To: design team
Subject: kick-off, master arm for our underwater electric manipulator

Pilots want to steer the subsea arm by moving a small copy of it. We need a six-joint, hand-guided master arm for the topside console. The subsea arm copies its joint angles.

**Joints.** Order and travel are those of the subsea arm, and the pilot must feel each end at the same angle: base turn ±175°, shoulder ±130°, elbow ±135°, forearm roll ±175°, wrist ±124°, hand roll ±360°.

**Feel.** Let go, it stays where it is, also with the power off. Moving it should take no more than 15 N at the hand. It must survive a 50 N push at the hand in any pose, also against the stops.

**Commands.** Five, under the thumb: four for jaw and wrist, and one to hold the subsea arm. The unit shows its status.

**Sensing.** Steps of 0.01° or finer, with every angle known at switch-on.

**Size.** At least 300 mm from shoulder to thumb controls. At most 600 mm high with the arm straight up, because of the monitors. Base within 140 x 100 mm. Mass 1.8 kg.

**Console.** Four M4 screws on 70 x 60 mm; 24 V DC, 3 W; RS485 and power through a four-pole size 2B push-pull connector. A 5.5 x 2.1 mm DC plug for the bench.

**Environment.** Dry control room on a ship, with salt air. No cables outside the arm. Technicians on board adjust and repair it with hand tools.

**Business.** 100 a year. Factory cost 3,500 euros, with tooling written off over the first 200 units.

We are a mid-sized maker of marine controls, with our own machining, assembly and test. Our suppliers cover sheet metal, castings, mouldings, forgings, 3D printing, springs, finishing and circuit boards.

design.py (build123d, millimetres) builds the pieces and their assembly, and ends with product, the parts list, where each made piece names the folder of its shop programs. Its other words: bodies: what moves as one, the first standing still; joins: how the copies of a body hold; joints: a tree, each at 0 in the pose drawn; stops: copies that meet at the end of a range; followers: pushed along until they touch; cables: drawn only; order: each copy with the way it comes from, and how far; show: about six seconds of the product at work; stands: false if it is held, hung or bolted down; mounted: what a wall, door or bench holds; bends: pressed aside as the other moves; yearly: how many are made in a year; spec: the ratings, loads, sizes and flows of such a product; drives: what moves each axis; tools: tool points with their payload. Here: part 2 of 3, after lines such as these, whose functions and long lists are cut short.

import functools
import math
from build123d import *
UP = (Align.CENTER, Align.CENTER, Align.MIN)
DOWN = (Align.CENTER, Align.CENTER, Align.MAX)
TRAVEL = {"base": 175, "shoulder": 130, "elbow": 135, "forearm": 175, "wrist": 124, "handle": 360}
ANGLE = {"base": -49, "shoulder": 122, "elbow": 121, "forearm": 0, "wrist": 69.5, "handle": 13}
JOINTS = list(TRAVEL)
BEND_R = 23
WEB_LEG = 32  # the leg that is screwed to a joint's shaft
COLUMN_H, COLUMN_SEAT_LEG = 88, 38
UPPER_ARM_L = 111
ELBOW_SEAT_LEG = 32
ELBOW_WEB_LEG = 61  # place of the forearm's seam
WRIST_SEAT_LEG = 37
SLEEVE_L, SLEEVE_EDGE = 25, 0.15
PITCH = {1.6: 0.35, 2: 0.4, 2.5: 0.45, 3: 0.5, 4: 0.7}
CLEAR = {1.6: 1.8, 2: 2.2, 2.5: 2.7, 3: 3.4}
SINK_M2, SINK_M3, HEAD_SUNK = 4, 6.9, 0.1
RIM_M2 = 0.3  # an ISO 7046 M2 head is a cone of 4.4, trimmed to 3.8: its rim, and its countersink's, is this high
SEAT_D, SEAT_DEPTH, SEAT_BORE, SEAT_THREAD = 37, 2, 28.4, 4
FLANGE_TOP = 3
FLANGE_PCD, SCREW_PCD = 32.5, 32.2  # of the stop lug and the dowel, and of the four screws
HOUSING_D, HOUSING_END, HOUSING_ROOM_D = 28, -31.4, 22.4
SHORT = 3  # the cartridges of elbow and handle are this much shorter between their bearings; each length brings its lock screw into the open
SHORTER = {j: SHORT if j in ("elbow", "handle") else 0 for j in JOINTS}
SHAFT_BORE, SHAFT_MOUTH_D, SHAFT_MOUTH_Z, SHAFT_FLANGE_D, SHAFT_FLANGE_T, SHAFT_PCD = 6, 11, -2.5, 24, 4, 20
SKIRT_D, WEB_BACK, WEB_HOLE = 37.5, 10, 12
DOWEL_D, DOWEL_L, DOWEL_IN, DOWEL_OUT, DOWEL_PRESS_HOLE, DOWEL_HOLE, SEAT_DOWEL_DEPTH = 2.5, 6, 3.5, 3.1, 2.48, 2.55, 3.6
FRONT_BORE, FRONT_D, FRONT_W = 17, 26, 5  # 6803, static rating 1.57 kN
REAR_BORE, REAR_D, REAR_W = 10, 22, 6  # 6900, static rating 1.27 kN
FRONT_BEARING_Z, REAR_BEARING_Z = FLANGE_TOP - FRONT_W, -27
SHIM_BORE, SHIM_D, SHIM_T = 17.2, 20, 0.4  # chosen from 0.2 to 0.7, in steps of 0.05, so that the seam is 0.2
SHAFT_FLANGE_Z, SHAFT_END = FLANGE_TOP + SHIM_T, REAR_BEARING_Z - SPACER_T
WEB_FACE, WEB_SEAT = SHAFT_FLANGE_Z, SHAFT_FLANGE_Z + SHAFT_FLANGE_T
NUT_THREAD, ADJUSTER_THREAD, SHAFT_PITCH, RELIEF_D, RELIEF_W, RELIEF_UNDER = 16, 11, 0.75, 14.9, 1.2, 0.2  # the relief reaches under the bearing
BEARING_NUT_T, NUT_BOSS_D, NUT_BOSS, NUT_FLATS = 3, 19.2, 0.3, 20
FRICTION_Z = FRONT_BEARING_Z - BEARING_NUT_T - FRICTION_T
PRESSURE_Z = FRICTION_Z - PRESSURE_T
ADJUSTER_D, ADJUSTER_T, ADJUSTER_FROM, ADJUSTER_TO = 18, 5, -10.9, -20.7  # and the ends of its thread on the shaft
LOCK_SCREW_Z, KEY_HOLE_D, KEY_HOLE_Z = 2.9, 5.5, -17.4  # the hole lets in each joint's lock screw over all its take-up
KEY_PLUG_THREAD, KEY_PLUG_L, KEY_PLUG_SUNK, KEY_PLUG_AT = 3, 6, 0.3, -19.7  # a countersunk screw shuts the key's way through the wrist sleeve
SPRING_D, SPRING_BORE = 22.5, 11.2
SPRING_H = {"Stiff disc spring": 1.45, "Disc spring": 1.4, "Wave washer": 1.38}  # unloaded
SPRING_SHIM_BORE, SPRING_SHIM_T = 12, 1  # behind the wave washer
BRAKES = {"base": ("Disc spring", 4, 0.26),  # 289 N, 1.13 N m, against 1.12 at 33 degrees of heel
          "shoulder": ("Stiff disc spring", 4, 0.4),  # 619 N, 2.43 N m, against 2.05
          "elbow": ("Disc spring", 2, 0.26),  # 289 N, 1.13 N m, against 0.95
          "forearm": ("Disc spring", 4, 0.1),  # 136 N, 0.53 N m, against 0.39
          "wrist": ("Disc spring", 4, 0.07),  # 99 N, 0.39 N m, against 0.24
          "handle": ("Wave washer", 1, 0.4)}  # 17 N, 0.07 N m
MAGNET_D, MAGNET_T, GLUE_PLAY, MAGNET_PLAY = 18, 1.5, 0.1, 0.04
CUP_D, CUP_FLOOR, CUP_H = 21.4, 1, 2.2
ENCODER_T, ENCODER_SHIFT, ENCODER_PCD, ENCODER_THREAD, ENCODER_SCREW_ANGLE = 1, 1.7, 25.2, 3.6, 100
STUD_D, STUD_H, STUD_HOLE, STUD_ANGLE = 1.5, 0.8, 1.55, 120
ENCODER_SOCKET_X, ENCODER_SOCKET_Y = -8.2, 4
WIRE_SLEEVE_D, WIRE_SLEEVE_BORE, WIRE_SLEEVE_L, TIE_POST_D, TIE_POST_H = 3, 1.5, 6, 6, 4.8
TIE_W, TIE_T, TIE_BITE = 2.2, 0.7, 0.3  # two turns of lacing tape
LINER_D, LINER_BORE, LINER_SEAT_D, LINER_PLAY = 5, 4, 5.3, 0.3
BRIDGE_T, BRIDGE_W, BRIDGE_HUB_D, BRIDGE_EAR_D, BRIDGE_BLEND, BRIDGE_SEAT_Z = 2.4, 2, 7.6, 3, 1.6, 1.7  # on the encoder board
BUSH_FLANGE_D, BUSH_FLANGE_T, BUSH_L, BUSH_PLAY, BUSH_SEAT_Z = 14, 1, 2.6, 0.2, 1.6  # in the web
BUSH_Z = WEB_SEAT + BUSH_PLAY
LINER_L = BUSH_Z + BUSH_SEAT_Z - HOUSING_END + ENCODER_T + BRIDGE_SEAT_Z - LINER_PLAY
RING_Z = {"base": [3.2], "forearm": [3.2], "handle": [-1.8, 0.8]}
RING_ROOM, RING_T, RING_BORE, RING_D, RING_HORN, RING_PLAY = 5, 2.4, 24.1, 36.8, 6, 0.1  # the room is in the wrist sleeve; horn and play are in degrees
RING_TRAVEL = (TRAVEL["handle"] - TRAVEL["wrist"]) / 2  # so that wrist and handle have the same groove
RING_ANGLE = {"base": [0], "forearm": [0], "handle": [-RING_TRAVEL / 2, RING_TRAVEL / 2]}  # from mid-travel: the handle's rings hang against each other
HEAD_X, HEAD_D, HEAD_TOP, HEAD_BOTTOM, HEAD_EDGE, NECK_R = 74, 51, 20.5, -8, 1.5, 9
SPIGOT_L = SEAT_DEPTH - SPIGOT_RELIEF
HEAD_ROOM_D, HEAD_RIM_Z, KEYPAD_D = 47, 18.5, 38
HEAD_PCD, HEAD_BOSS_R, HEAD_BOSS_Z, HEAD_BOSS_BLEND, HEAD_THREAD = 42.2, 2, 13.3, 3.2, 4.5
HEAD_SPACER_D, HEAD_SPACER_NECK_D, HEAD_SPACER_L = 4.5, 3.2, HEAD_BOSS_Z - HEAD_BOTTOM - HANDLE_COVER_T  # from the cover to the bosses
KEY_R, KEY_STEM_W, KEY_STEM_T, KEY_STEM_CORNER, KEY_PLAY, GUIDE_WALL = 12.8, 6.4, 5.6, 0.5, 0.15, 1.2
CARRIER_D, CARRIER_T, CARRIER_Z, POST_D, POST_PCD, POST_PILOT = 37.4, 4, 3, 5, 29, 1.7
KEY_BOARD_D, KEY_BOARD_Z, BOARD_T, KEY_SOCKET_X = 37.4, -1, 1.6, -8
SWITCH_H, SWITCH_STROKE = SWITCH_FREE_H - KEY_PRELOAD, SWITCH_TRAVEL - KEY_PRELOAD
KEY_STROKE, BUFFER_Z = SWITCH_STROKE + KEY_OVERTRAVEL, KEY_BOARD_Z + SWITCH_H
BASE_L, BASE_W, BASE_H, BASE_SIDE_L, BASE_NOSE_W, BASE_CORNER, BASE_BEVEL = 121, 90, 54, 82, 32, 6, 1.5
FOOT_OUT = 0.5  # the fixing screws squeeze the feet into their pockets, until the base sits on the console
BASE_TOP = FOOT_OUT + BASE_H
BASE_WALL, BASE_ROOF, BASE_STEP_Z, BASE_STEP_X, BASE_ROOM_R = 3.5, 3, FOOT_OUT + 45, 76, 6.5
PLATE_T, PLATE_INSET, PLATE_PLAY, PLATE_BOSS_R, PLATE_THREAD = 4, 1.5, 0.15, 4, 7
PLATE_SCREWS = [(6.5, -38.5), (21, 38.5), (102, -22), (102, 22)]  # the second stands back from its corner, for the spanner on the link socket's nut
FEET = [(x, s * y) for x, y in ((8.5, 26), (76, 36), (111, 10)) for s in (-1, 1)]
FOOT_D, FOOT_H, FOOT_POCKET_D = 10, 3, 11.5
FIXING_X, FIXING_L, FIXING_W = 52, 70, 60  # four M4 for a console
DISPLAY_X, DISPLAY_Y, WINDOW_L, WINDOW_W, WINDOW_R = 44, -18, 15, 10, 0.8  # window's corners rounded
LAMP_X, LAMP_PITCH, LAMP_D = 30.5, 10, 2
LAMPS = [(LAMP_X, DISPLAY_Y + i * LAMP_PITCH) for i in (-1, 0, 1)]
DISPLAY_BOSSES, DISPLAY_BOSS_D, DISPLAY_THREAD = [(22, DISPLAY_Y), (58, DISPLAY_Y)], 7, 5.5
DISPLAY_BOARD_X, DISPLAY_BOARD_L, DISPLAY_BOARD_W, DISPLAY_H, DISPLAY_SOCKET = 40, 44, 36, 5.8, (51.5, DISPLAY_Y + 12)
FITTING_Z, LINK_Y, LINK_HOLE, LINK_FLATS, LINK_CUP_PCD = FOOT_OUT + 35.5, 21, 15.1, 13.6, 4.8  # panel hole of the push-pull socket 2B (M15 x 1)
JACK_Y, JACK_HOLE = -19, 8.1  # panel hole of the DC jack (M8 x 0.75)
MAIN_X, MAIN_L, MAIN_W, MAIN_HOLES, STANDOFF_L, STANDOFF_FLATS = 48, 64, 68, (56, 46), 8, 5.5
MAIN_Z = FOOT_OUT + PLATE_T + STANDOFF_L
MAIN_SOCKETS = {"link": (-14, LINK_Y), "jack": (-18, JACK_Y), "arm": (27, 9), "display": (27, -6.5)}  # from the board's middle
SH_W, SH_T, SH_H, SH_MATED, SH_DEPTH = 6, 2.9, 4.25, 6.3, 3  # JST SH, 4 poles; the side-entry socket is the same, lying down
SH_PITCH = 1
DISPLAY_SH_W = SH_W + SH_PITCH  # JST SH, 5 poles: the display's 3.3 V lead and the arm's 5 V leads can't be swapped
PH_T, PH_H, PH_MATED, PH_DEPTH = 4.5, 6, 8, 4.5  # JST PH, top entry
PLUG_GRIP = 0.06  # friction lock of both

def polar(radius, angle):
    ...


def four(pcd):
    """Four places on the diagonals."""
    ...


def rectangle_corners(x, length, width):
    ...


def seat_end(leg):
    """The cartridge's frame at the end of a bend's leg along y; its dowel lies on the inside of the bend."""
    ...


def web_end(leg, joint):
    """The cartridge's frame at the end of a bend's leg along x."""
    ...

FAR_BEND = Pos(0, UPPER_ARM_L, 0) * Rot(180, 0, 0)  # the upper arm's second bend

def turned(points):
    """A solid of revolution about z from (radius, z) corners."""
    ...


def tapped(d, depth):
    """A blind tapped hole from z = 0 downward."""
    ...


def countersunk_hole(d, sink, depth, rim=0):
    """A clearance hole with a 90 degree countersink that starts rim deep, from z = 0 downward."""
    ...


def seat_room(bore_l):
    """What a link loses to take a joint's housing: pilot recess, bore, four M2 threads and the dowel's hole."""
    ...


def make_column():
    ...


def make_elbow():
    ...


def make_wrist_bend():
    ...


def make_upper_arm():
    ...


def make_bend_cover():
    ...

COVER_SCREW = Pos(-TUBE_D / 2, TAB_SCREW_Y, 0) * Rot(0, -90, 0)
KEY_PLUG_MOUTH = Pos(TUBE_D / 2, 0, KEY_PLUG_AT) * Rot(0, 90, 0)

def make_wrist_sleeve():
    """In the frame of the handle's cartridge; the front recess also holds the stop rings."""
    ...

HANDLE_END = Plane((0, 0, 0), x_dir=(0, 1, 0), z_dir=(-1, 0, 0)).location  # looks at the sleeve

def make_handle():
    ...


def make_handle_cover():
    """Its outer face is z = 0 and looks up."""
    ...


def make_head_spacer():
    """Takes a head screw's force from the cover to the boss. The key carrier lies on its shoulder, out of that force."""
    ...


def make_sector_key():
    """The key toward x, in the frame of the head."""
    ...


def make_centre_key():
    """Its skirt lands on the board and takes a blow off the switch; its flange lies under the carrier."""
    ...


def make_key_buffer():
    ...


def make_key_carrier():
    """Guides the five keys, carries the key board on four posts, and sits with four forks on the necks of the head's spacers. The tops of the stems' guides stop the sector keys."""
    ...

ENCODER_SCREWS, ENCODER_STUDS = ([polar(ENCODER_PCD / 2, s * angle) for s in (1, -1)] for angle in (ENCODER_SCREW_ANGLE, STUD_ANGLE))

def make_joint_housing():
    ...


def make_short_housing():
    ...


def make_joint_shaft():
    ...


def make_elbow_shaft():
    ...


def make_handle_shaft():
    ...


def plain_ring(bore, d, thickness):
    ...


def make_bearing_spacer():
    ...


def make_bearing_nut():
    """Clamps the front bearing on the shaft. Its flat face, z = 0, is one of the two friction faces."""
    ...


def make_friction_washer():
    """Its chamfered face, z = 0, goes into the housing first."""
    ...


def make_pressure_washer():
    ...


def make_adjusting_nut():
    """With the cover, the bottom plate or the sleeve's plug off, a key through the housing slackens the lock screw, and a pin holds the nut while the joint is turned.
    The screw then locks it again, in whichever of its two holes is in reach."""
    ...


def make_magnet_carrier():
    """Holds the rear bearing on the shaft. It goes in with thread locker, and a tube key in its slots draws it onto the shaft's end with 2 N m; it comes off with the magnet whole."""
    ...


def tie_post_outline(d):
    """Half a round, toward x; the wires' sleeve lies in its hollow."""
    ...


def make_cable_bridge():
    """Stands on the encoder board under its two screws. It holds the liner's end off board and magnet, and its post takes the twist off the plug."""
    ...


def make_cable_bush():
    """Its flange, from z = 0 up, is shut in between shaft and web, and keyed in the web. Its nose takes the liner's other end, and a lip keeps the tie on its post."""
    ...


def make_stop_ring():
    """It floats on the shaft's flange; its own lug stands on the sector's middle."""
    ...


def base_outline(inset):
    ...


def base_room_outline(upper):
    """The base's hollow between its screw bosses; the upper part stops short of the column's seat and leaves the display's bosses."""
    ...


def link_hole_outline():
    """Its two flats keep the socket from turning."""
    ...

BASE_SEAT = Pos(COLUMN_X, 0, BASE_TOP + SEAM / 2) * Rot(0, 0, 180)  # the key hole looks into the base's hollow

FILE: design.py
def make_base_body():
    skin, rebate, lower, upper = base_outline(0), base_outline(PLATE_INSET), base_room_outline(False), base_room_outline(True)
    seat, plate_thread, display_thread = seat_room(BASE_H / 2), tapped(3, PLATE_THREAD), tapped(2.5, DISPLAY_THREAD)
    link_hole = link_hole_outline()
    with BuildPart() as base:
        extrude(Pos(0, 0, FOOT_OUT) * skin, amount=BASE_H)
        chamfer(base.faces().sort_by(Axis.Z)[-1].edges(), BASE_BEVEL)
        extrude(Pos(0, 0, FOOT_OUT) * rebate, amount=PLATE_T, mode=Mode.SUBTRACT)
        extrude(lower, amount=BASE_STEP_Z, dir=(0, 0, 1), mode=Mode.SUBTRACT)
        extrude(upper, amount=BASE_TOP - BASE_ROOF, dir=(0, 0, 1), mode=Mode.SUBTRACT)
        add(BASE_SEAT * seat, mode=Mode.SUBTRACT)
        with BuildSketch(Plane.XY.offset(BASE_TOP)):
            with Locations((DISPLAY_X, DISPLAY_Y)):
                RectangleRounded(WINDOW_W, WINDOW_L, WINDOW_R)
            with Locations(*LAMPS):
                Circle((LAMP_D + GLUE_PLAY) / 2)
        extrude(amount=-BASE_ROOF, mode=Mode.SUBTRACT)
        with BuildSketch(Plane.YZ):
            with Locations((LINK_Y, FITTING_Z)):
                add(link_hole)
            with Locations((JACK_Y, FITTING_Z)):
                Circle(JACK_HOLE / 2)
        extrude(amount=BASE_WALL, mode=Mode.SUBTRACT)
        add([Pos(x, y, FOOT_OUT + PLATE_T) * Rot(180, 0, 0) * plate_thread for x, y in PLATE_SCREWS], mode=Mode.SUBTRACT)
        add([Pos(x, y, BASE_STEP_Z) * Rot(180, 0, 0) * display_thread for x, y in DISPLAY_BOSSES], mode=Mode.SUBTRACT)
    return base.part


STANDOFFS = rectangle_corners(MAIN_X, *MAIN_HOLES)
FIXINGS = rectangle_corners(FIXING_X, FIXING_L, FIXING_W)


def make_bottom_plate():
    outline, hole = base_outline(PLATE_INSET + PLATE_PLAY), countersunk_hole(3, SINK_M3, PLATE_T)
    with BuildPart() as plate:
        extrude(outline, amount=PLATE_T)
        add([Pos(x, y, 0) * Rot(180, 0, 0) * hole for x, y in PLATE_SCREWS + STANDOFFS], mode=Mode.SUBTRACT)
        with Locations(*FEET):
            Cylinder(FOOT_POCKET_D / 2, FOOT_H - FOOT_OUT, align=UP, mode=Mode.SUBTRACT)
        with Locations(*FIXINGS):
            Hole(4 / 2)
    return plate.part


def make_encoder_board():
    """The sockets are on top; the sensor is underneath and faces the magnet. Its edge keeps clear of a bend's cover."""
    with BuildPart() as board:
        with BuildSketch():
            Circle(HOUSING_D / 2)
            with Locations((-ENCODER_SHIFT, 0)):
                Circle(HOUSING_D / 2, mode=Mode.INTERSECT)
        extrude(amount=ENCODER_T)
        Hole(SHAFT_BORE / 2)
        with Locations(*ENCODER_SCREWS):
            Hole(CLEAR[1.6] / 2)
        with Locations(*ENCODER_STUDS):
            Hole(STUD_HOLE / 2)
    return board.part


def make_key_board():
    with BuildPart() as board:
        Cylinder(KEY_BOARD_D / 2, BOARD_T, align=UP)
        with Locations(*four(POST_PCD)):
            Hole(2.4 / 2)
    return board.part


def make_display_board():
    with BuildPart() as board:
        with BuildSketch():
            RectangleRounded(DISPLAY_BOARD_L, DISPLAY_BOARD_W, 2)
        extrude(amount=BOARD_T)
        with Locations(*[(x - DISPLAY_BOARD_X, 0) for x, y in DISPLAY_BOSSES]):
            Hole(CLEAR[2.5] / 2)
    return board.part


def make_main_board():
    with BuildPart() as board:
        with BuildSketch():
            RectangleRounded(MAIN_L, MAIN_W, 3)
        extrude(amount=BOARD_T)
        with GridLocations(*MAIN_HOLES, 2, 2):
            Hole(3.2 / 2)
    return board.part


# Bought parts


def cross_recess(span, depth):
    with BuildPart() as recess:
        Cone(0.15 * span, span / 2, depth, align=DOWN)
        with BuildSketch():
            Rectangle(span, 0.24 * span)
            Rectangle(0.24 * span, span)
        extrude(amount=-depth, mode=Mode.INTERSECT)
    return recess.part


def countersunk_screw(d, head, length, rim=0):
    """ISO 7046 or ISO 10642; the top of the head is z = 0."""
    body = turned([(0, 0), (0, -length), (0.4 * d, -length), (d / 2, 0.1 * d - length), (d / 2, (d - head) / 2 - rim), (head / 2, -rim), *[(head / 2, 0)] * (rim > 0)])
    recess = cross_recess(d, 0.5 * d)
    with BuildPart() as screw:
        add(body)
        if d < 3:
            add(recess, mode=Mode.SUBTRACT)
        else:
            with BuildSketch():
                RegularPolygon(1, 6, major_radius=False)
            extrude(amount=-1.3, mode=Mode.SUBTRACT)
    return screw.part


def cap_screw(d, head, key, length):
    """ISO 4762; the underside of the head is z = 0."""
    body = turned([(0, d), (0, -length), (0.38 * d, -length), (d / 2, 0.12 * d - length), (d / 2, 0), (head / 2, 0), (head / 2, 0.9 * d), (head / 2 - 0.1 * d, d)])
    with BuildPart() as screw:
        add(body)
        with BuildSketch(Plane.XY.offset(d)):
            RegularPolygon(key / 2, 6, major_radius=False)
        extrude(amount=-0.55 * d, mode=Mode.SUBTRACT)
    return screw.part


def make_key_board_screw():
    body, recess = turned([(0, 1.83), (0, -6.5), (0.2, -6.5), (1.1, -4.74), (1.1, 0), (2.1, 0), (2.1, 1), (1.4, 1.83)]), cross_recess(2.2, 1.1)
    with BuildPart() as screw:
        add(body)
        add(Pos(0, 0, 1.83) * recess, mode=Mode.SUBTRACT)
    return screw.part


def make_dowel():
    r, c = DOWEL_D / 2, DOWEL_D / 10
    return turned([(0, 0), (r - c, 0), (r, c), (r, DOWEL_L - c), (r - c, DOWEL_L), (0, DOWEL_L)])


def make_lock_screw():
    """M3 x 4; the end of its brass tip is z = 0. Screw and tip are one piece"""
    body = turned([(0, 0), (0.7, 0), (0.7, 0.7), (1.2, 0.7), (1.5, 1), (1.5, 3.7), (1.2, 4), (0, 4)])
    with BuildPart() as screw:
        add(body)
        with BuildSketch(Plane.XY.offset(4)):
            RegularPolygon(1.5 / 2, 6, major_radius=False)
        extrude(amount=-1.2, mode=Mode.SUBTRACT)
    return screw.part


def bearing_rings(bore, d, width, inner_d, shield_d):
    """The inner ring, and the outer one with its balls and shields."""
    r, shield, gap = d / 2, shield_d / 2, inner_d / 2 + 0.05
    return plain_ring(bore, inner_d, width), turned([(r, 0), (r, width), (shield, width), (shield, width - 0.3), (gap, width - 0.3), (gap, 0.3), (shield, 0.3), (shield, 0)])


def make_seam_shim():
    return plain_ring(SHIM_BORE, SHIM_D, SHIM_T)


def make_spring_shim():
    return plain_ring(SPRING_SHIM_BORE, ADJUSTER_D, SPRING_SHIM_T)


def coned_disc(thickness, height):
    """DIN 2093, unloaded; its outer edge is z = 0."""
    return turned([(SPRING_D / 2, 0), (SPRING_BORE / 2, thickness - height), (SPRING_BORE / 2, -height), (SPRING_D / 2, -thickness)])


def make_stiff_disc_spring():
    return coned_disc(0.8, SPRING_H["Stiff disc spring"])


def make_disc_spring():
    return coned_disc(0.6, SPRING_H["Disc spring"])


def make_wave_washer():
    """12 x 18 x 0.2 with three waves, unloaded; its upper crests are z = 0."""
    wave = (SPRING_H["Wave washer"] - 0.2) / 2
    rims = [Edge.make_spline([(*polar(r, a), -wave - polar(wave, 3 * a)[0]) for a in range(0, 360, 10)], periodic=True) for r in (6.1, 9)]
    with BuildPart() as washer:
        extrude(Face.make_surface_from_curves(*rims), amount=0.2, dir=(0, 0, -1))
    return washer.part


def make_ring_magnet():
    return plain_ring(SHAFT_BORE, MAGNET_D, MAGNET_T)


def plug_nose(width, thick):
    """The keyed section that a plug shares with its socket."""
    with BuildSketch() as nose:
        Rectangle(width - 1, thick - 1.2)
        with Locations((0, thick / 2 - 0.6)):
            Rectangle(1, 0.6)
    return nose.sketch


def socket(width, thick, height, depth):
    nose = plug_nose(width, thick)
    with BuildPart() as part:
        Box(width, thick, height, align=UP)
        extrude(Pos(0, 0, height) * nose, amount=-depth, mode=Mode.SUBTRACT)
    return part.part


def plug(width, thick, height, depth, mated):
    nose = plug_nose(width + PLUG_GRIP, thick)
    with BuildPart() as part:
        extrude(Pos(0, 0, height) * nose, amount=-depth)
        with Locations((0, 0, height)):
            Box(width - 1, thick, mated - height, align=UP)
    return part.part


def ph_width(poles):
    return 2 * poles + 1.9


def make_switch_body():
    with BuildPart() as body:
        Box(6.5, 6, 3.5, align=UP)
        with Locations((0, 0, 2.5 - SWITCH_STROKE)):
            Cylinder(1.6, 3.5, align=UP, mode=Mode.SUBTRACT)
        with GridLocations(6.5, 4, 2, 2):  # J-bent legs
            Box(0.6, 0.7, 1.2, align=UP)
    return body.part


def make_switch_button():
    """Pressed in by the key's preload."""
    return turned([(0, 2.5), (1.5, 2.5), (1.5, SWITCH_H - 0.15), (1.35, SWITCH_H), (0, SWITCH_H)])


def make_display():
    """Two digits of seven segments; they are read from the connector wall."""
    with BuildPart() as display:
        Box(WINDOW_W, WINDOW_L, DISPLAY_H, align=UP)  # its pins are left off
        with BuildSketch(Plane.XY.offset(DISPLAY_H)):
            for y in (-WINDOW_L / 4, WINDOW_L / 4):
                with Locations((0, y)):
                    with GridLocations(3.2, 0, 3, 1):
                        SlotOverall(2.8, 0.8, rotation=90)
                    with GridLocations(3.2, 3.6, 2, 2):
                        SlotOverall(2.6, 0.8)
        extrude(amount=-0.3, mode=Mode.SUBTRACT)
    return display.part


def make_light_pipe():
    r = LAMP_D / 2
    return turned([(0, 0), (r, 0), (r, 6.7), (r - 0.3, 7), (0, 7)])


def make_bore_liner():
    return plain_ring(LINER_BORE, LINER_D, LINER_L)


def make_elbow_liner():
    return plain_ring(LINER_BORE, LINER_D, LINER_L - SHORT)


def make_handle_liner():
    return plain_ring(LINER_BORE, LINER_D, LINER_L - SHORT + RING_ROOM)


def make_wire_sleeve():
    return plain_ring(WIRE_SLEEVE_BORE, WIRE_SLEEVE_D, WIRE_SLEEVE_L)


def make_cable_tie():
    """Wound round a post and drawn into the sleeve on it; its knot is left off"""
    post, r = tie_post_outline(TIE_POST_D), WIRE_SLEEVE_D / 2 - TIE_BITE
    x, y = polar(r, 90 + math.degrees(math.acos(2 * r / TIE_POST_D)))  # where the tape leaves the sleeve for the post's edge
    with BuildSketch() as bundle:
        add(post)
        Circle(r)
        Polygon((0, TIE_POST_D / 2), (x, y), (x, -y), (0, -TIE_POST_D / 2), align=None)
    with BuildPart() as tie:
        with BuildSketch():
            add(bundle.sketch)
            offset(amount=TIE_T)
            add(bundle.sketch, mode=Mode.SUBTRACT)
        extrude(amount=TIE_W / 2, both=True)
    return tie.part


def make_link_socket():
    """Push-pull socket, size 2B, M15 x 1; the panel's face is z = 0."""
    shell = turned([(5, -1), (6, -1), (6, 1.5), (6.3, 1.8), (8.4, 1.8), (9, 1.2), (9, 0), (7.5, 0), (7.5, -12), (6.5, -12), (6.5, -18), (5, -18)])
    with BuildPart() as part:
        add(shell)
        with Locations((-6, 0, 1.8)):  # keyway
            Box(1.4, 1.6, 2.8, align=DOWN, mode=Mode.SUBTRACT)
        with GridLocations(0, 15.5, 1, 2):  # flats, 13.5 across
            Box(15, 2, 12, align=DOWN, mode=Mode.SUBTRACT)
    return part.part


def make_link_insert():
    with BuildPart() as insert:
        with Locations((0, 0, -1)):
            Cylinder(5, 17, align=DOWN)
            with PolarLocations(LINK_CUP_PCD / 2, 4, start_angle=45):
                Cylinder(0.65, 6, align=DOWN, mode=Mode.SUBTRACT)
        with Locations((0, 0, -18)):  # solder cups
            with PolarLocations(LINK_CUP_PCD / 2, 4, start_angle=45):
                Cylinder(0.7, 3, align=DOWN)
    return insert.part


def make_jack_body():
    """DC jack 5.5 x 2.1, M8 x 0.75; the panel's face is z = 0."""
    body = turned([(0, -6), (3, -6), (3, 3.2), (5.5, 3.2), (5.5, 0), (4, 0), (4, -9), (3.3, -9), (3.3, -12), (0, -12)])
    with BuildPart() as part:
        add(body)
        with Locations((0, 0, -12)):  # solder tags
            with GridLocations(4, 0, 2, 1):
                Box(0.4, 2.4, 4, align=DOWN)
    return part.part


def make_jack_contacts():
    return turned([(0, -6), (3, -6), (3, 3.2), (4.7, 3.2), (4.7, 4.4), (4.2, 4.9), (3.1, 4.9), (2.8, 4.6), (2.8, -5.5), (1, -5.5), (1, 3), (0.6, 3.5), (0, 3.5)])


def hexagon(thread, flats, height):
    with BuildPart() as part:
        with BuildSketch():
            RegularPolygon(flats / 2, 6, major_radius=False)
            Circle(thread / 2, mode=Mode.SUBTRACT)
        extrude(amount=height)
    return part.part


def make_standoff():
    with BuildPart() as standoff:
        Cylinder(0.59 * STANDOFF_FLATS, STANDOFF_L, align=UP)
        chamfer(standoff.edges().filter_by(GeomType.CIRCLE), 0.08 * STANDOFF_FLATS)
        with BuildSketch():
            RegularPolygon(STANDOFF_FLATS / 2, 6, major_radius=False, rotation=30)
        extrude(amount=STANDOFF_L, mode=Mode.INTERSECT)
        Hole(3 / 2)
    return standoff.part


def make_foot():
    return turned([(0, 0), (0, -FOOT_H), (4.2, -FOOT_H), (FOOT_D / 2, 0)])


# Where each link stands. SEAT holds each joint's housing, ROTOR its shaft.
FLIP, HALF_TURN = Rot(180, 0, 0), Rot(0, 0, 180)
SENSE = {"base": 1, "shoulder": 1, "elbow": 1, "forearm": 1, "wrist": -1, "handle": 1}
TURN = {j: Rot(0, 0, SENSE[j] * ANGLE[j]) for j in JOINTS}  # of the shaft in its housing
SEAT, ROTOR = {"base": BASE_SEAT}, {}
ROTOR["base"] = SEAT["base"] * TURN["base"]
COLUMN = ROTOR["base"] * web_end(COLUMN_H, "base").inverse()
SEAT["shoulder"] = COLUMN * seat_end(COLUMN_SEAT_LEG)
ROTOR["shoulder"] = SEAT["shoulder"] * TURN["shoulder"]
UPPER_ARM = ROTOR["shoulder"] * web_end(WEB_LEG, "shoulder").inverse()
ROTOR["elbow"] = UPPER_ARM * FAR_BEND * web_end(WEB_LEG, "elbow")
SEAT["elbow"] = ROTOR["elbow"] * TURN["elbow"].inverse()
ELBOW = SEAT["elbow"] * seat_end(ELBOW_SEAT_LEG).inverse()
ROTOR["forearm"] = ELBOW * web_end(ELBOW_WEB_LEG, "forearm")
SEAT["forearm"] = ROTOR["forearm"] * TURN["forearm"].inverse()
FOREARM = SEAT["forearm"] * seat_end(WRIST_SEAT_LEG).inverse()
ROTOR["wrist"] = FOREARM * web_end(WEB_LEG, "wrist")
SEAT["wrist"] = ROTOR["wrist"] * TURN["wrist"].inverse()
WRIST = SEAT["wrist"] * seat_end(WRIST_SEAT_LEG).inverse()
WEB = {**ROTOR, "handle": WRIST * web_end(WEB_LEG, "handle")}
SLEEVE = WEB["handle"] * TURN["handle"].inverse()
ROTOR["handle"], SEAT["handle"] = WEB["handle"] * Pos(0, 0, -RING_ROOM), SLEEVE * Pos(0, 0, -RING_ROOM)
HANDLE = SLEEVE * Pos(0, 0, -SLEEVE_L) * HANDLE_END.inverse()
HEAD = HANDLE * Pos(HEAD_X, 0, 0)
BENDS = [COLUMN, UPPER_ARM, UPPER_ARM * FAR_BEND, ELBOW, FOREARM, WRIST]  # the web of each is on the joint of the same place in JOINTS
RING_PLACES = [WEB[j] * Pos(0, 0, z) * Rot(0, 0, 180 * k + RING_ANGLE[j][k]) for j, heights in RING_Z.items() for k, z in enumerate(heights)]
SEAT_REAR, ROTOR_REAR = ({j: frame[j] * Pos(0, 0, SHORTER[j]) for j in JOINTS} for frame in (SEAT, ROTOR))  # for all that lies behind the brake
LONG_JOINTS, SHORT_JOINTS = ([j for j in JOINTS if SHORTER[j] == short] for short in (0, SHORT))
ENCODER = {j: SEAT_REAR[j] * Pos(0, 0, HOUSING_END) * FLIP for j in JOINTS}
BRIDGE, BUSH = {j: ENCODER[j] * Pos(0, 0, ENCODER_T) for j in JOINTS}, {j: WEB[j] * Pos(0, 0, BUSH_Z) for j in JOINTS}
LINER = {j: BRIDGE[j] * Pos(0, 0, BRIDGE_SEAT_Z) * FLIP for j in JOINTS}
BRIDGE_SLEEVE, BUSH_SLEEVE = ({j: frame[j] * Pos(0, 0, z) for j in JOINTS} for frame, z in ((BRIDGE, BRIDGE_SEAT_Z), (BUSH, BUSH_SEAT_Z)))
TIES = [frame[j] * Pos(0, 0, z + TIE_POST_H / 2) for j in JOINTS for frame, z in ((BRIDGE, BRIDGE_T), (BUSH, BUSH_L))]
SPRING_OVERLAP = {j: count * squeeze / (count + 1) for j, (_, count, squeeze) in BRAKES.items()}  # the springs are drawn unloaded, and equally far into all that they press
SPRING_PLACES = {name: [ROTOR[j] * Pos(0, 0, PRESSURE_Z + (k + 1) * SPRING_OVERLAP[j] - (k + k % 2) * height) * Rot(180 * (k % 2), 0, 0)  # every other one is turned over
                        for j, (kind, count, _) in BRAKES.items() if kind == name for k in range(count)] for name, height in SPRING_H.items()}
# Each adjusting nut stands on its thread with its lock screw toward the key hole
ADJUSTER = {j: SEAT[j] * Pos(0, 0, PRESSURE_Z - count * (SPRING_H[name] - squeeze) - SPRING_SHIM_T * (j == "handle")) for j, (name, count, squeeze) in BRAKES.items()}
LOCK_SCREW = {j: ADJUSTER[j] * Pos(ADJUSTER_THREAD / 2, 0, -LOCK_SCREW_Z) * Rot(0, 90, 0) for j in JOINTS}
KEY_PLUG = SLEEVE * KEY_PLUG_MOUTH * Pos(0, 0, -KEY_PLUG_SUNK - HEAD_SUNK)

KEY_BOARD = HEAD * Pos(0, 0, KEY_BOARD_Z - BOARD_T)
SECTORS = [HEAD * Rot(0, 0, 90 * i) for i in range(4)]
SWITCHES = [s * Pos(KEY_R, 0, KEY_BOARD_Z) * Rot(0, 0, 90) for s in SECTORS] + [HEAD * Pos(0, 0, KEY_BOARD_Z)]
MAIN = Pos(MAIN_X, 0, MAIN_Z)
ON_MAIN = {name: MAIN * Pos(*at, BOARD_T) * Rot(0, 0, 90) for name, at in MAIN_SOCKETS.items()}
# Every bus socket has pin 1 toward its own -x. An encoder board has one for the wires in its link, and one for those through its shaft.
LINK_SIDE, SHAFT_SIDE = ({j: ENCODER[j] * Pos(ENCODER_SOCKET_X, s * ENCODER_SOCKET_Y, ENCODER_T) * Rot(0, 0, 90) for j in JOINTS} for s in (1, -1))
ON_DISPLAY = Pos(*DISPLAY_SOCKET, BASE_STEP_Z - BOARD_T) * FLIP
ON_KEY_BOARD = KEY_BOARD * Plane((KEY_SOCKET_X + SH_H / 2, 0, -SH_T / 2), x_dir=(0, 1, 0), z_dir=(-1, 0, 0)).location
BUS_SOCKETS = [*[side[j] for j in JOINTS for side in (LINK_SIDE, SHAFT_SIDE)], ON_MAIN["arm"]]
DISPLAY_HEADERS = [ON_DISPLAY, ON_MAIN["display"]]
LINK, JACK = (Pos(0, y, FITTING_Z) * Rot(0, -90, 0) * HALF_TURN for y in (LINK_Y, JACK_Y))

if __name__ == "__main__":
    bend_cover, wrist_bend, sector_key, stop_ring = make_bend_cover(), make_wrist_bend(), make_sector_key(), make_stop_ring()
    housing, joint_shaft, spacer, bearing_nut = make_joint_housing(), make_joint_shaft(), make_bearing_spacer(), make_bearing_nut()
    friction_washer, pressure_washer, adjusting_nut, encoder_board = make_friction_washer(), make_pressure_washer(), make_adjusting_nut(), make_encoder_board()
    (inner_ring, outer_ring), (rear_inner_ring, rear_outer_ring) = bearing_rings(FRONT_BORE, FRONT_D, FRONT_W, 19.9, 23), bearing_rings(REAR_BORE, REAR_D, REAR_W, 13.8, 18.5)
    shim, lock_screw, magnet_carrier, magnet, key_buffer = make_seam_shim(), make_lock_screw(), make_magnet_carrier(), make_ring_magnet(), make_key_buffer()
    stiff_spring, disc_spring, wave_washer = make_stiff_disc_spring(), make_disc_spring(), make_wave_washer()
    cover_screw, housing_screw, long_screw = (countersunk_screw(2, 3.8, length, RIM_M2) for length in (5, 8, 25))
    plate_screw, standoff_screw, key_plug = (countersunk_screw(3, 6.7, length) for length in (10, 8, KEY_PLUG_L))
    web_screw, encoder_screw, main_screw, key_board_screw = cap_screw(2.5, 4.5, 2, 6), cap_screw(1.6, 3, 1.5, 6), cap_screw(3, 5.5, 2.5, 5), make_key_board_screw()
    dowel, standoff, foot, light_pipe, cable_bush = make_dowel(), make_standoff(), make_foot(), make_light_pipe(), make_cable_bush()
    short_housing, head_spacer, cable_bridge = make_short_housing(), make_head_spacer(), make_cable_bridge()
    bore_liner, wire_sleeve, cable_tie = make_bore_liner(), make_wire_sleeve(), make_cable_tie()
    bus_socket, bus_plug = socket(SH_W, SH_T, SH_H, SH_DEPTH), plug(SH_W, SH_T, SH_H, SH_DEPTH, SH_MATED)
    display_header, display_plug = socket(DISPLAY_SH_W, SH_T, SH_H, SH_DEPTH), plug(DISPLAY_SH_W, SH_T, SH_H, SH_DEPTH, SH_MATED)
    switch_body, switch_button = make_switch_body(), make_switch_button()
    assembly = Compound(children=[
        Location() * make_base_body(),  # Base body-1
        Pos(0, 0, FOOT_OUT) * make_bottom_plate(),  # Bottom plate-1
        COLUMN * make_column(),  # Column-1
        UPPER_ARM * make_upper_arm(),  # Upper arm-1
        ELBOW * make_elbow(),  # Elbow-1
        *[link * wrist_bend for link in (FOREARM, WRIST)],  # Wrist bend
        *[bend * bend_cover for bend in BENDS],  # Bend cover
        *[bend * COVER_SCREW * Pos(0, 0, -HEAD_SUNK) * cover_screw for bend in BENDS],  # Cover screw
        SLEEVE * make_wrist_sleeve(),  # Wrist sleeve-1
        KEY_PLUG * key_plug,  # Key plug-1
        HANDLE * make_handle(),  # Handle-1
        *[SEAT[j] * housing for j in LONG_JOINTS],  # Joint housing
        *[SEAT[j] * short_housing for j in SHORT_JOINTS],  # Short housing
        *[ROTOR[j] * joint_shaft for j in LONG_JOINTS],  # Joint shaft
        ROTOR["elbow"] * make_elbow_shaft(),  # Elbow shaft-1
        ROTOR["handle"] * make_handle_shaft(),  # Handle shaft-1
        *[ROTOR[j] * Pos(0, 0, FLANGE_TOP) * shim for j in JOINTS],  # Seam shim
        *[SEAT[j] * Pos(0, 0, FRONT_BEARING_Z) * outer_ring for j in JOINTS],  # Bearing outer ring
        *[ROTOR[j] * Pos(0, 0, FRONT_BEARING_Z) * inner_ring for j in JOINTS],  # Bearing inner ring
        *[SEAT_REAR[j] * Pos(0, 0, REAR_BEARING_Z) * rear_outer_ring for j in JOINTS],  # Rear bearing outer ring
        *[ROTOR_REAR[j] * Pos(0, 0, REAR_BEARING_Z) * rear_inner_ring for j in JOINTS],  # Rear bearing inner ring
        *[ROTOR_REAR[j] * Pos(0, 0, SHAFT_END) * spacer for j in JOINTS],  # Bearing spacer
        *[ROTOR[j] * Pos(0, 0, FRONT_BEARING_Z - BEARING_NUT_T) * bearing_nut for j in JOINTS],  # Bearing nut
        *[SEAT[j] * Pos(0, 0, FRICTION_Z) * friction_washer for j in JOINTS],  # Friction washer
        *[ROTOR[j] * Pos(0, 0, PRESSURE_Z) * pressure_washer for j in JOINTS],  # Pressure washer
        *[place * stiff_spring for place in SPRING_PLACES["Stiff disc spring"]],  # Stiff disc spring
        *[place * disc_spring for place in SPRING_PLACES["Disc spring"]],  # Disc spring
        *[place * wave_washer for place in SPRING_PLACES["Wave washer"]],  # Wave washer
        ADJUSTER["handle"] * make_spring_shim(),  # Spring shim-1
        *[ADJUSTER[j] * adjusting_nut for j in JOINTS],  # Adjusting nut
        *[LOCK_SCREW[j] * lock_screw for j in JOINTS],  # Lock screw
        *[ROTOR_REAR[j] * Pos(0, 0, SHAFT_END) * magnet_carrier for j in JOINTS],  # Magnet carrier
        *[ROTOR_REAR[j] * Pos(0, 0, SHAFT_END - CUP_FLOOR - MAGNET_T) * magnet for j in JOINTS],  # Ring magnet
        *[ENCODER[j] * encoder_board for j in JOINTS],  # Encoder board
        *[BRIDGE[j] * cable_bridge for j in JOINTS],  # Cable bridge
        *[BRIDGE[j] * Pos(x, y, BRIDGE_T) * encoder_screw for j in JOINTS for x, y in ENCODER_SCREWS],  # Encoder screw
        *[SEAT[j] * Pos(-FLANGE_PCD / 2, 0, -SEAT_DEPTH - DOWEL_OUT) * dowel for j in JOINTS],  # Housing dowel
        *[WEB[j] * Pos(SHAFT_PCD / 2, 0, WEB_SEAT - DOWEL_IN) * dowel for j in JOINTS],  # Dowel
        HANDLE * HANDLE_END * Pos(-FLANGE_PCD / 2, 0, SPIGOT_L - DOWEL_IN) * dowel,  # Handle dowel-1
        *[SEAT[j] * Pos(x, y, FLANGE_TOP - HEAD_SUNK) * housing_screw for j in JOINTS[:5] for x, y in four(SCREW_PCD)],  # Housing screw
        *[SEAT["handle"] * Pos(x, y, FLANGE_TOP - HEAD_SUNK) * long_screw for x, y in four(SCREW_PCD)],  # Sleeve screw
        *[WEB[j] * Pos(x, y, WEB_BACK) * web_screw for j in JOINTS for x, y in four(SHAFT_PCD)],  # Web screw
        *[BUSH[j] * cable_bush for j in JOINTS],  # Cable bush
        *[LINER[j] * bore_liner for j in LONG_JOINTS],  # Bore liner
        LINER["elbow"] * make_elbow_liner(),  # Elbow liner-1
        LINER["handle"] * make_handle_liner(),  # Handle liner-1
        *[side[j] * wire_sleeve for j in JOINTS for side in (BRIDGE_SLEEVE, BUSH_SLEEVE)],  # Wire sleeve
        *[place * cable_tie for place in TIES],  # Cable tie
        *[place * stop_ring for place in RING_PLACES],  # Stop ring
        *[place * sector_key for place in SECTORS],  # Sector key
        HEAD * make_centre_key(),  # Centre key-1
        *[place * Pos(0, 0, SWITCH_H) * key_buffer for place in SWITCHES],  # Key buffer
        HEAD * make_key_carrier(),  # Key carrier-1
        KEY_BOARD * make_key_board(),  # Key board-1
        *[place * switch_body for place in SWITCHES],  # Switch body
        *[place * switch_button for place in SWITCHES],  # Switch button
        *[KEY_BOARD * Pos(x, y, 0) * FLIP * key_board_screw for x, y in four(POST_PCD)],  # Key board screw
        *[HEAD * Pos(x, y, HEAD_BOSS_Z - HEAD_SPACER_L) * head_spacer for x, y in four(HEAD_PCD)],  # Head spacer
        HEAD * Pos(0, 0, HEAD_BOTTOM) * FLIP * make_handle_cover(),  # Handle cover-1
        *[HEAD * Pos(x, y, HEAD_BOTTOM + HEAD_SUNK) * FLIP * long_screw for x, y in four(HEAD_PCD)],  # Head screw
        Pos(DISPLAY_BOARD_X, DISPLAY_Y, BASE_STEP_Z - BOARD_T) * make_display_board(),  # Display board-1
        Pos(DISPLAY_X, DISPLAY_Y, BASE_STEP_Z) * make_display(),  # Display-1
        *[Pos(x, y, BASE_STEP_Z - BOARD_T) * FLIP * web_screw for x, y in DISPLAY_BOSSES],  # Display screw
        *[Pos(x, y, BASE_TOP - 7.5) * light_pipe for x, y in LAMPS],  # Light pipe
        LINK * make_link_socket(),  # Link socket-1
        LINK * make_link_insert(),  # Link insert-1
        LINK * Pos(0, 0, -BASE_WALL) * FLIP * hexagon(15, 17, 2.7),  # Link nut-1
        JACK * make_jack_body(),  # Jack body-1
        JACK * make_jack_contacts(),  # Jack contacts-1
        JACK * Pos(0, 0, -BASE_WALL) * FLIP * hexagon(8, 10, 2),  # Jack nut-1
        MAIN * make_main_board(),  # Main board-1
        *[Pos(x, y, MAIN_Z - STANDOFF_L) * standoff for x, y in STANDOFFS],  # Standoff
        *[Pos(x, y, FOOT_OUT + HEAD_SUNK) * FLIP * standoff_screw for x, y in STANDOFFS],  # Standoff screw
        *[Pos(x, y, MAIN_Z + BOARD_T) * main_screw for x, y in STANDOFFS],  # Main board screw
        *[Pos(x, y, FOOT_OUT + HEAD_SUNK) * FLIP * plate_screw for x, y in PLATE_SCREWS],  # Plate screw
        *[Pos(x, y, FOOT_H) * foot for x, y in FEET],  # Foot
        *[place * bus_socket for place in BUS_SOCKETS],  # Bus socket
        ON_KEY_BOARD * bus_socket,  # Key socket-1
        *[place * bus_plug for place in [*BUS_SOCKETS, ON_KEY_BOARD]],  # Bus plug
        *[place * display_header for place in DISPLAY_HEADERS],  # Display header
        *[place * display_plug for place in DISPLAY_HEADERS],  # Display plug
        ON_MAIN["link"] * socket(ph_width(4), PH_T, PH_H, PH_DEPTH),  # Link header-1
        ON_MAIN["link"] * plug(ph_width(4), PH_T, PH_H, PH_DEPTH, PH_MATED),  # Link plug-1
        ON_MAIN["jack"] * socket(ph_width(2), PH_T, PH_H, PH_DEPTH),  # Power header-1
        ON_MAIN["jack"] * plug(ph_width(2), PH_T, PH_H, PH_DEPTH, PH_MATED),  # Power plug-1
    ])


def copies(name, *numbers):
    return [f"{name}-{n}" for n in numbers]


def set_of(name, i, count):
    """The copies of a piece that the joint at place i takes."""
    return copies(name, *range(i * count + 1, (i + 1) * count + 1))


def point(frame, x=0, y=0, z=0):
    return [round(v, 3) for v in (frame * Pos(x, y, z)).position]


def way(frame, x=0, y=0, z=1):
    return [round(v, 6) for v in (frame * Pos(x, y, z)).position - frame.position]


def thread(male, d, start, end, pitch=None):
    return {"male": male, "d": d, "pitch": pitch or PITCH[d], "from": [0, 0, start], "to": [0, 0, end]}


LINKS = ["base", "column", "upper arm", "elbow link", "forearm link", "wrist link", "handle link"]
SHELLS = ["Base body-1", "Column-1", "Upper arm-1", "Elbow-1", "Wrist bend-1", "Wrist bend-2", "Wrist sleeve-1"]
SEAT_LINK, WEB_LINK = [0, 1, 3, 4, 5, 6], [1, 2, 2, 3, 4, 5]  # of each joint
HOUSINGS = [*copies("Joint housing", 1, 2), "Short housing-1", *copies("Joint housing", 3, 4), "Short housing-2"]
SHAFTS = [*copies("Joint shaft", 1, 2), "Elbow shaft-1", *copies("Joint shaft", 3, 4), "Handle shaft-1"]
LINERS = [*copies("Bore liner", 1, 2), "Elbow liner-1", *copies("Bore liner", 3, 4), "Handle liner-1"]
SPRING_JOINTS = {name: [j for j, (kind, count, _) in BRAKES.items() if kind == name for _ in range(count)] for name in SPRING_H}
SPRINGS = {j: [f"{name}-{n}" for n, on in enumerate(SPRING_JOINTS[name], 1) if on == j] for j, (name, _, _) in BRAKES.items()}
SPRINGS["handle"].append("Spring shim-1")
RING_JOINTS = [j for j in RING_Z for _ in RING_Z[j]]
RINGS = {j: [f"Stop ring-{n}" for n, on in enumerate(RING_JOINTS, 1) if on == j] for j in JOINTS}
HOUSING_SCREWS = [*[set_of("Housing screw", i, 4) for i in range(5)], set_of("Sleeve screw", 0, 4)]
KEYS = dict(zip(["key ahead", "key left", "key back", "key right", "key hold"], [*set_of("Sector key", 0, 4), "Centre key-1"]))
KEY_STOPS = {**dict.fromkeys(KEYS, ("Handle-1", "Key carrier-1")), "key hold": ("Key carrier-1", "Key board-1")}  # at rest, and pressed
# With the arm folded, the links and the base are in each other's way: these joints are straightened first.
STRAIGHT = {j: -ANGLE[j] for j in JOINTS}
FIRST = {"shoulder": {"base": 90 - ANGLE["base"], "elbow": STRAIGHT["elbow"], "wrist": STRAIGHT["wrist"]},
         "elbow": {"shoulder": STRAIGHT["shoulder"], "wrist": STRAIGHT["wrist"]}, "wrist": {"shoulder": STRAIGHT["shoulder"], "elbow": STRAIGHT["elbow"]}}

bodies = {link: [shell] for link, shell in zip(LINKS, SHELLS)}
joins, joints, stops, followers, bends = [], [], [], [], []
for i, j in enumerate(JOINTS):
    n = i + 1
    pressed_in = [f"{name}-{n}" for name in ("Housing dowel", "Bearing outer ring", "Rear bearing outer ring", "Friction washer")]
    at_bridge, at_bush = zip(set_of("Wire sleeve", i, 2), set_of("Cable tie", i, 2))
    bodies[LINKS[SEAT_LINK[i]]] += [HOUSINGS[i], f"Encoder board-{n}", f"Cable bridge-{n}", LINERS[i], *at_bridge, *pressed_in, *HOUSING_SCREWS[i],
                                    *[c for name in ("Encoder screw", "Bus socket", "Bus plug") for c in set_of(name, i, 2)]]
    bodies[LINKS[WEB_LINK[i]]] += [SHAFTS[i], *SPRINGS[j], *set_of("Web screw", i, 4), *at_bush,
                                   *[f"{name}-{n}" for name in ("Seam shim", "Bearing inner ring", "Rear bearing inner ring", "Bearing spacer", "Bearing nut", "Pressure washer", "Adjusting nut", "Lock screw",
                                                                "Magnet carrier", "Ring magnet", "Dowel", "Cable bush", "Bend cover", "Cover screw")]]
    joins += [*[[c, HOUSINGS[i], "press"] for c in pressed_in], [f"Dowel-{n}", SHAFTS[i], "press"], [f"Ring magnet-{n}", f"Magnet carrier-{n}", "glue"],
              *[[f"{name}-{n}", SHAFTS[i], "glue"] for name in ("Bearing nut", "Magnet carrier")],  # thread locker, of a grade that hand tools undo
              *[[tie, c, "tie"] for (sleeve, tie), post in ((at_bridge, f"Cable bridge-{n}"), (at_bush, f"Cable bush-{n}")) for c in (sleeve, post)],
              *[[c, f"Encoder board-{n}", "solder"] for c in set_of("Bus socket", i, 2)]]
    ends = [-TRAVEL[j] - ANGLE[j], TRAVEL[j] - ANGLE[j]]
    joints.append({"name": j, "type": "hinge", "on": LINKS[i], "moves": LINKS[n], "at": point(WEB[j]), "axis": way(WEB[j], z=SENSE[j] * (1 if WEB_LINK[i] == n else -1)),
                   "range": ends, "holds_by": [f"Friction washer-{n}", f"Pressure washer-{n}"], **({"after": FIRST[j]} if j in FIRST else {})})
    lugs = [HOUSINGS[i], *RINGS[j]]  # each pushes the next, and the last meets the groove's end
    stops += [{"joint": j, "at": end, "between": [lugs[-1], SHELLS[WEB_LINK[i]]]} for end in ends]
    for k, ring in enumerate(RINGS[j], 1):
        name, reach, angle = ring.lower().replace("-", " "), TRAVEL[j] - k * RING_TRAVEL, RING_ANGLE[j][k - 1]
        bodies[name] = [ring]
        joints.append({"name": name, "type": "hinge", "on": LINKS[WEB_LINK[i]], "moves": name, "at": point(WEB[j]), "axis": way(WEB[j], z=-1), "range": [angle - reach, angle + reach],
                       "holds_by": "load"})
        followers.append({"joint": name, "between": [ring, lugs[k - 1]], "pushed": True})
bodies["handle link"] += ["Handle-1", "Handle dowel-1", "Handle cover-1", "Key carrier-1", "Key board-1", "Key socket-1", "Bus plug-14", "Key plug-1", *set_of("Head spacer", 0, 4),
                          *set_of("Switch body", 0, 5), *set_of("Key board screw", 0, 4), *set_of("Head screw", 0, 4)]
for n, (name, key) in enumerate(KEYS.items(), 1):
    buffer, button, body, switch = f"Key buffer-{n}", f"Switch button-{n}", f"Switch body-{n}", f"switch {n}"
    slide = {"type": "slide", "on": "handle link", "at": point(SWITCHES[n - 1], z=SWITCH_H), "axis": way(HEAD, z=-1)}
    bodies[name], bodies[switch] = [key, buffer], [button]
    joins += [[body, "Key board-1", "solder"], [buffer, key, "glue"]]
    joints += [{"name": name, "moves": name, **slide, "range": [0, KEY_STROKE], "holds_by": [buffer, button]},
               {"name": switch, "moves": switch, **slide, "range": [0, SWITCH_STROKE], "holds_by": [button, body]}]
    stops += [{"joint": name, "at": end, "between": [key, stop]} for end, stop in zip((0, KEY_STROKE), KEY_STOPS[name])]
    followers.append({"joint": switch, "between": [button, buffer], "toward": -1})  # the switch's own spring returns both
    bends.append([buffer, button])
joins += [["Key socket-1", "Key board-1", "solder"], ["Display header-1", "Display board-1", "solder"], ["Display-1", "Display board-1", "solder"],
          *[[c, "Main board-1", "solder"] for c in ("Bus socket-13", "Display header-2", "Link header-1", "Power header-1")],
          *[[f"Bus plug-{n}", f"Bus socket-{n}", "press"] for n in range(1, 14)], ["Bus plug-14", "Key socket-1", "press"],
          *[[f"Display plug-{n}", f"Display header-{n}", "press"] for n in (1, 2)],
          ["Link plug-1", "Link header-1", "press"], ["Power plug-1", "Power header-1", "press"],
          ["Link insert-1", "Link socket-1", "press"], ["Jack contacts-1", "Jack body-1", "press"],  # joined as their makers sell them
          ["Handle dowel-1", "Handle-1", "press"],
          *[[c, "Base body-1", "glue"] for c in set_of("Light pipe", 0, 3)], *[[c, "Bottom plate-1", "glue"] for c in set_of("Foot", 0, len(FEET))]]


def put(names, frame, z=1, travel=12):
    """A step of the order: the copies come from the frame's z, or from the other side."""
    return {"put": [names] if isinstance(names, str) else names, "from": way(frame, z=z), "travel": travel}


def cartridge(i):
    """The shaft goes in with its springs slack, and is turned until the friction washer's lobes drop into their flutes; only then is it pressed home.
    With both bearings in, the brake is set through the key hole and locked."""
    j, n = JOINTS[i], i + 1
    at = SEAT[j]
    return {"group": f"{j} cartridge", "steps": [
        {"put": [HOUSINGS[i]]}, put(f"Housing dowel-{n}", at, -1, 30),
        {"group": f"{j} shaft", "steps": [
            {"put": [SHAFTS[i]]}, put(f"Dowel-{n}", at), put(f"Seam shim-{n}", at, -1, 35), put([f"Bearing outer ring-{n}", f"Bearing inner ring-{n}"], at, -1, 35),
            *[put(c, at, -1, 30) for c in (f"Bearing nut-{n}", f"Friction washer-{n}", f"Pressure washer-{n}", *SPRINGS[j], f"Adjusting nut-{n}")]]},
        put(f"@{j} shaft", at, 1, 35), put([f"Rear bearing outer ring-{n}", f"Rear bearing inner ring-{n}"], at, -1), put(f"Bearing spacer-{n}", at, -1),
        {"group": f"{j} magnet", "steps": [{"put": [f"Magnet carrier-{n}"]}, put(f"Ring magnet-{n}", at, -1)]}, put(f"@{j} magnet", at, -1, 15), put(f"Lock screw-{n}", LOCK_SCREW[j]),
        {"group": f"{j} encoder", "steps": [{"put": [f"Encoder board-{n}"]}, put(set_of("Bus socket", i, 2), at, -1)]}, put(f"@{j} encoder", at, -1),
        put(f"Cable bridge-{n}", at, -1), put(set_of("Encoder screw", i, 2), at, -1)]}


def fit_cartridge(i):
    at = SEAT[JOINTS[i]]
    return [cartridge(i), put(f"@{JOINTS[i]} cartridge", at, 1, 45), put(HOUSING_SCREWS[i], at, 1, 30)]


def tie_down(k, frame):
    """A sleeve goes over the wires, and a tie binds it to its post."""
    return [put(f"Wire sleeve-{k}", frame, 1, WIRE_SLEEVE_L + 1), {"put": [f"Cable tie-{k}"], "in_place": "tied"}]


def plug_in(i):
    """The wires are tied with the joint at mid-travel and 2 of slack in the liner."""
    return [*tie_down(2 * i + 1, BRIDGE[JOINTS[i]]), put(set_of("Bus plug", i, 2), SEAT[JOINTS[i]], -1, 4)]


def bushed(link, *places):
    """A link with a cable bush in each of its webs; the wires are tied to it on the bench."""
    steps = [{"put": [link]}]
    for i in places:
        j = JOINTS[i]
        steps += [{"group": f"{j} bush", "steps": [{"put": [f"Cable bush-{i + 1}"]}, *tie_down(2 * i + 2, BUSH[j])]}, put(f"@{j} bush", WEB[j], -1, 20)]
    return {"group": f"bushed {link}", "steps": steps}


def screw_on(i, group):
    at = WEB[JOINTS[i]]
    return [put(LINERS[i], at, 1, 50), *[put(ring, at, 1, 15) for ring in RINGS[JOINTS[i]]], group, put(f"@{group['group']}", at), put(set_of("Web screw", i, 4), at)]


def close(i):
    return [put(f"Bend cover-{i + 1}", WEB[JOINTS[i]], 1, 30), put(f"Cover screw-{i + 1}", WEB[JOINTS[i]], 1, 8)]


# The main board's four are plugged with the plate held beside the base
FLOOR = Location()
keypad = {"group": "keypad", "steps": [
    {"put": ["Key carrier-1"]}, put("Centre key-1", HEAD, -1, 30), put("Key buffer-5", HEAD, -1, 15),
    {"group": "key board", "steps": [{"put": ["Key board-1"]}, put([*set_of("Switch body", 0, 5), *set_of("Switch button", 0, 5)], HEAD), put("Key socket-1", HEAD, -1)]},
    put("@key board", HEAD, -1, 25), put(set_of("Key board screw", 0, 4), HEAD, -1, 25)]}
arm = {"group": "arm", "steps": [
    {"put": ["Handle-1"]}, put("Handle dowel-1", SLEEVE), put("Wrist sleeve-1", SLEEVE),
    {**cartridge(5), "steps": [*cartridge(5)["steps"], *plug_in(5)]}, *fit_cartridge(5)[1:], put("Key plug-1", KEY_PLUG),
    put(set_of("Sector key", 0, 4), HEAD, -1, 35), put(set_of("Key buffer", 0, 4), HEAD, -1, 20), keypad, put("@keypad", HEAD, -1, 35), put("Bus plug-14", ON_KEY_BOARD, 1, 4),
    put(set_of("Head spacer", 0, 4), HEAD, -1, 25), put("Handle cover-1", HEAD, -1), put(set_of("Head screw", 0, 4), HEAD, -1, 30),
    *screw_on(5, bushed("Wrist bend-2", 5)), *fit_cartridge(4), *plug_in(4), *close(5),
    *screw_on(4, bushed("Wrist bend-1", 4)), *fit_cartridge(3), *plug_in(3), *close(4),
    *screw_on(3, bushed("Elbow-1", 3)), *fit_cartridge(2), *plug_in(2), *close(3),
    *screw_on(2, bushed("Upper arm-1", 1, 2)), *close(2)]}
bottom = {"group": "bottom", "steps": [
    {"put": ["Bottom plate-1"]}, put(set_of("Standoff", 0, 4), FLOOR), put(set_of("Standoff screw", 0, 4), FLOOR, -1), put(set_of("Foot", 0, len(FEET)), FLOOR, -1),
    {"group": "main board", "steps": [{"put": ["Main board-1"]}, put(["Bus socket-13", "Display header-2", "Link header-1", "Power header-1"], FLOOR)]},
    put("@main board", FLOOR), put(set_of("Main board screw", 0, 4), FLOOR), put(["Bus plug-13", "Display plug-2", "Link plug-1", "Power plug-1"], FLOOR)]}
order = [
    {"put": ["Base body-1"]}, put(set_of("Light pipe", 0, 3), FLOOR),
    {"group": "display", "steps": [{"put": ["Display board-1"]}, put("Display-1", FLOOR), put("Display header-1", FLOOR, -1)]},
    put("@display", FLOOR, -1, 55), put(set_of("Display screw", 0, 2), FLOOR, -1, 55), put("Display plug-1", FLOOR, -1, 45),
    put(["Link socket-1", "Link insert-1", "Jack body-1", "Jack contacts-1"], LINK, 1, 25),
    *[{"put": [nut], "path": [[reach, 0, 0], [0, 0, -50]]} for nut, reach in (("Link nut-1", 19), ("Jack nut-1", 14))],
    *fit_cartridge(0), *screw_on(0, bushed("Column-1", 0)), *plug_in(0), bottom, put("@bottom", FLOOR, -1, 25), put(set_of("Plate screw", 0, 4), FLOOR, -1),
    *fit_cartridge(1), *screw_on(1, arm), *plug_in(1), *close(0), *close(1)]

BUS_D, LEAD_D, BUNDLE, BUNDLE_R = 0.6, 1.3, 0.7, 0.43  # 30 AWG high-flex wire (26 strands of 0.05) and 24 AWG; the bus wires' pitch in a link, and their circle in a sleeve
BUS_WIRES = {"black": -1.5, "red": -0.5, "blue": 0.5, "yellow": 1.5}  # ground, supply, data and clock: pins 1 to 4, along every bus socket's own x
BUS_BEND_R, LEAD_BEND_R, SERVICE_LOOP_L, DISPLAY_LOOP_L = 2.6, 4.6, 28, 48


def via(body, frame, at, heading):
    return [body, point(frame, *at), way(frame, *heading)]


def backward(points):
    return [[body, at, [-v for v in heading]] for body, at, heading in reversed(points)]


def on_base(*points):
    return [via("base", FLOOR, at, heading) for at, heading in points]


def service_loop(start, r, side, length=SERVICE_LOOP_L):
    """From a plug on the main board along x and back: the slack by which the bottom plate comes away with its plugs in."""
    x, y, z = start
    far = x + side * length
    return on_base((start, (0, 0, 1)), ((x + side * r, y, z + r), (side, 0, 0)), ((far, y, z + r), (side, 0, 0)),
                   ((far + side * r, y, z + 2 * r), (0, 0, 1)), ((far, y, z + 3 * r), (-side, 0, 0)))


def from_plug(body, socket, pole):
    """Where a wire leaves its plug."""
    return [via(body, socket, (pole, 0, SH_MATED), (0, 0, 1))]

def through_shaft(i, pole):
    """From a plug on the encoder board round into the sleeve on the bridge, through the liner, and out of the sleeve behind the web."""
    j, seat_link, web_link = JOINTS[i], LINKS[SEAT_LINK[i]], LINKS[WEB_LINK[i]]
    (u, v), x, y = polar(BUNDLE_R, 90 * pole), ENCODER_SOCKET_X, pole - ENCODER_SOCKET_Y
    span = math.hypot(u - x, v - y)
    return [*from_plug(seat_link, SHAFT_SIDE[j], pole), via(seat_link, BRIDGE_SLEEVE[j], ((x + u) / 2, (y + v) / 2, WIRE_SLEEVE_L + span / 2), ((u - x) / span, (v - y) / span, 0)),
            *[via(seat_link, BRIDGE_SLEEVE[j], (u, v, z), (0, 0, -1)) for z in (WIRE_SLEEVE_L, 0)], *[via(web_link, BUSH_SLEEVE[j], (u, -v, z), (0, 0, 1)) for z in (0, WIRE_SLEEVE_L)]]


def along_link(i, pole):
    """From the other plug on an encoder board toward its own link's web."""
    link, socket = LINKS[SEAT_LINK[i]], LINK_SIDE[JOINTS[i]]
    return [*from_plug(link, socket, pole), via(link, socket, (pole, BUS_BEND_R, SH_MATED + BUS_BEND_R), (0, 1, 0))]


def bus_runs(pole):
    """One wire's eight runs, each from a plug to the same pin of the next."""
    display_pole = pole + SH_PITCH / 2  # the display's lead takes pins 2 to 5
    (x, y, z), start = point(ON_MAIN["arm"], pole, 0, SH_MATED), point(ON_MAIN["display"], display_pole, 0, SH_MATED)
    first = from_plug("base", LINK_SIDE["base"], pole)
    far, low = first[0][1], FOOT_OUT + PLATE_T + BUS_BEND_R
    return [
        service_loop(start, BUS_BEND_R, -1, DISPLAY_LOOP_L) + on_base(((DISPLAY_SOCKET[0] - 8, start[1], start[2] + 3 * BUS_BEND_R), (1, 0, 0))) + backward(from_plug("base", ON_DISPLAY, display_pole)),
        service_loop((x, y, z), BUS_BEND_R, -1) + on_base(((x + 2, y, z + 3 * BUS_BEND_R), (1, 0, 0)), ((x + 9, y, z), (0, 0, -1)),
                                                          ((x + 18, y, low), (1, 0, 0)), ((far[0] - 5, far[1], low), (1, 0, 0))) + backward(first),
        through_shaft(0, pole) + backward(along_link(1, pole)),
        through_shaft(1, pole) + [via("upper arm", UPPER_ARM, (0, along, BUNDLE * pole), (0, 1, 0)) for along in (BEND_R, UPPER_ARM_L - BEND_R)] + backward(through_shaft(2, pole)),
        *[along_link(i, pole) + backward(through_shaft(i + 1, pole)) for i in (2, 3, 4)],
        from_plug("handle link", LINK_SIDE["handle"], pole) + [via("handle link", ON_KEY_BOARD, (pole, 0, KEY_SOCKET_X + (HEAD_ROOM_D + SH_H) / 2), (0, 0, -1))]
        + backward(from_plug("handle link", ON_KEY_BOARD, pole))]


def leads(fitting, tags, header, colours):
    """From a panel fitting's tags down to its plug on the main board."""
    return [{"d": LEAD_D, "finish": f"{colour} plastic",
             "through": [via("base", fitting, tag, (0, 0, -1)), *backward(service_loop(point(ON_MAIN[header], 2 * n + 1 - len(tags), 0, PH_MATED), LEAD_BEND_R, 1))]}
            for n, (tag, colour) in enumerate(zip(tags, colours))]
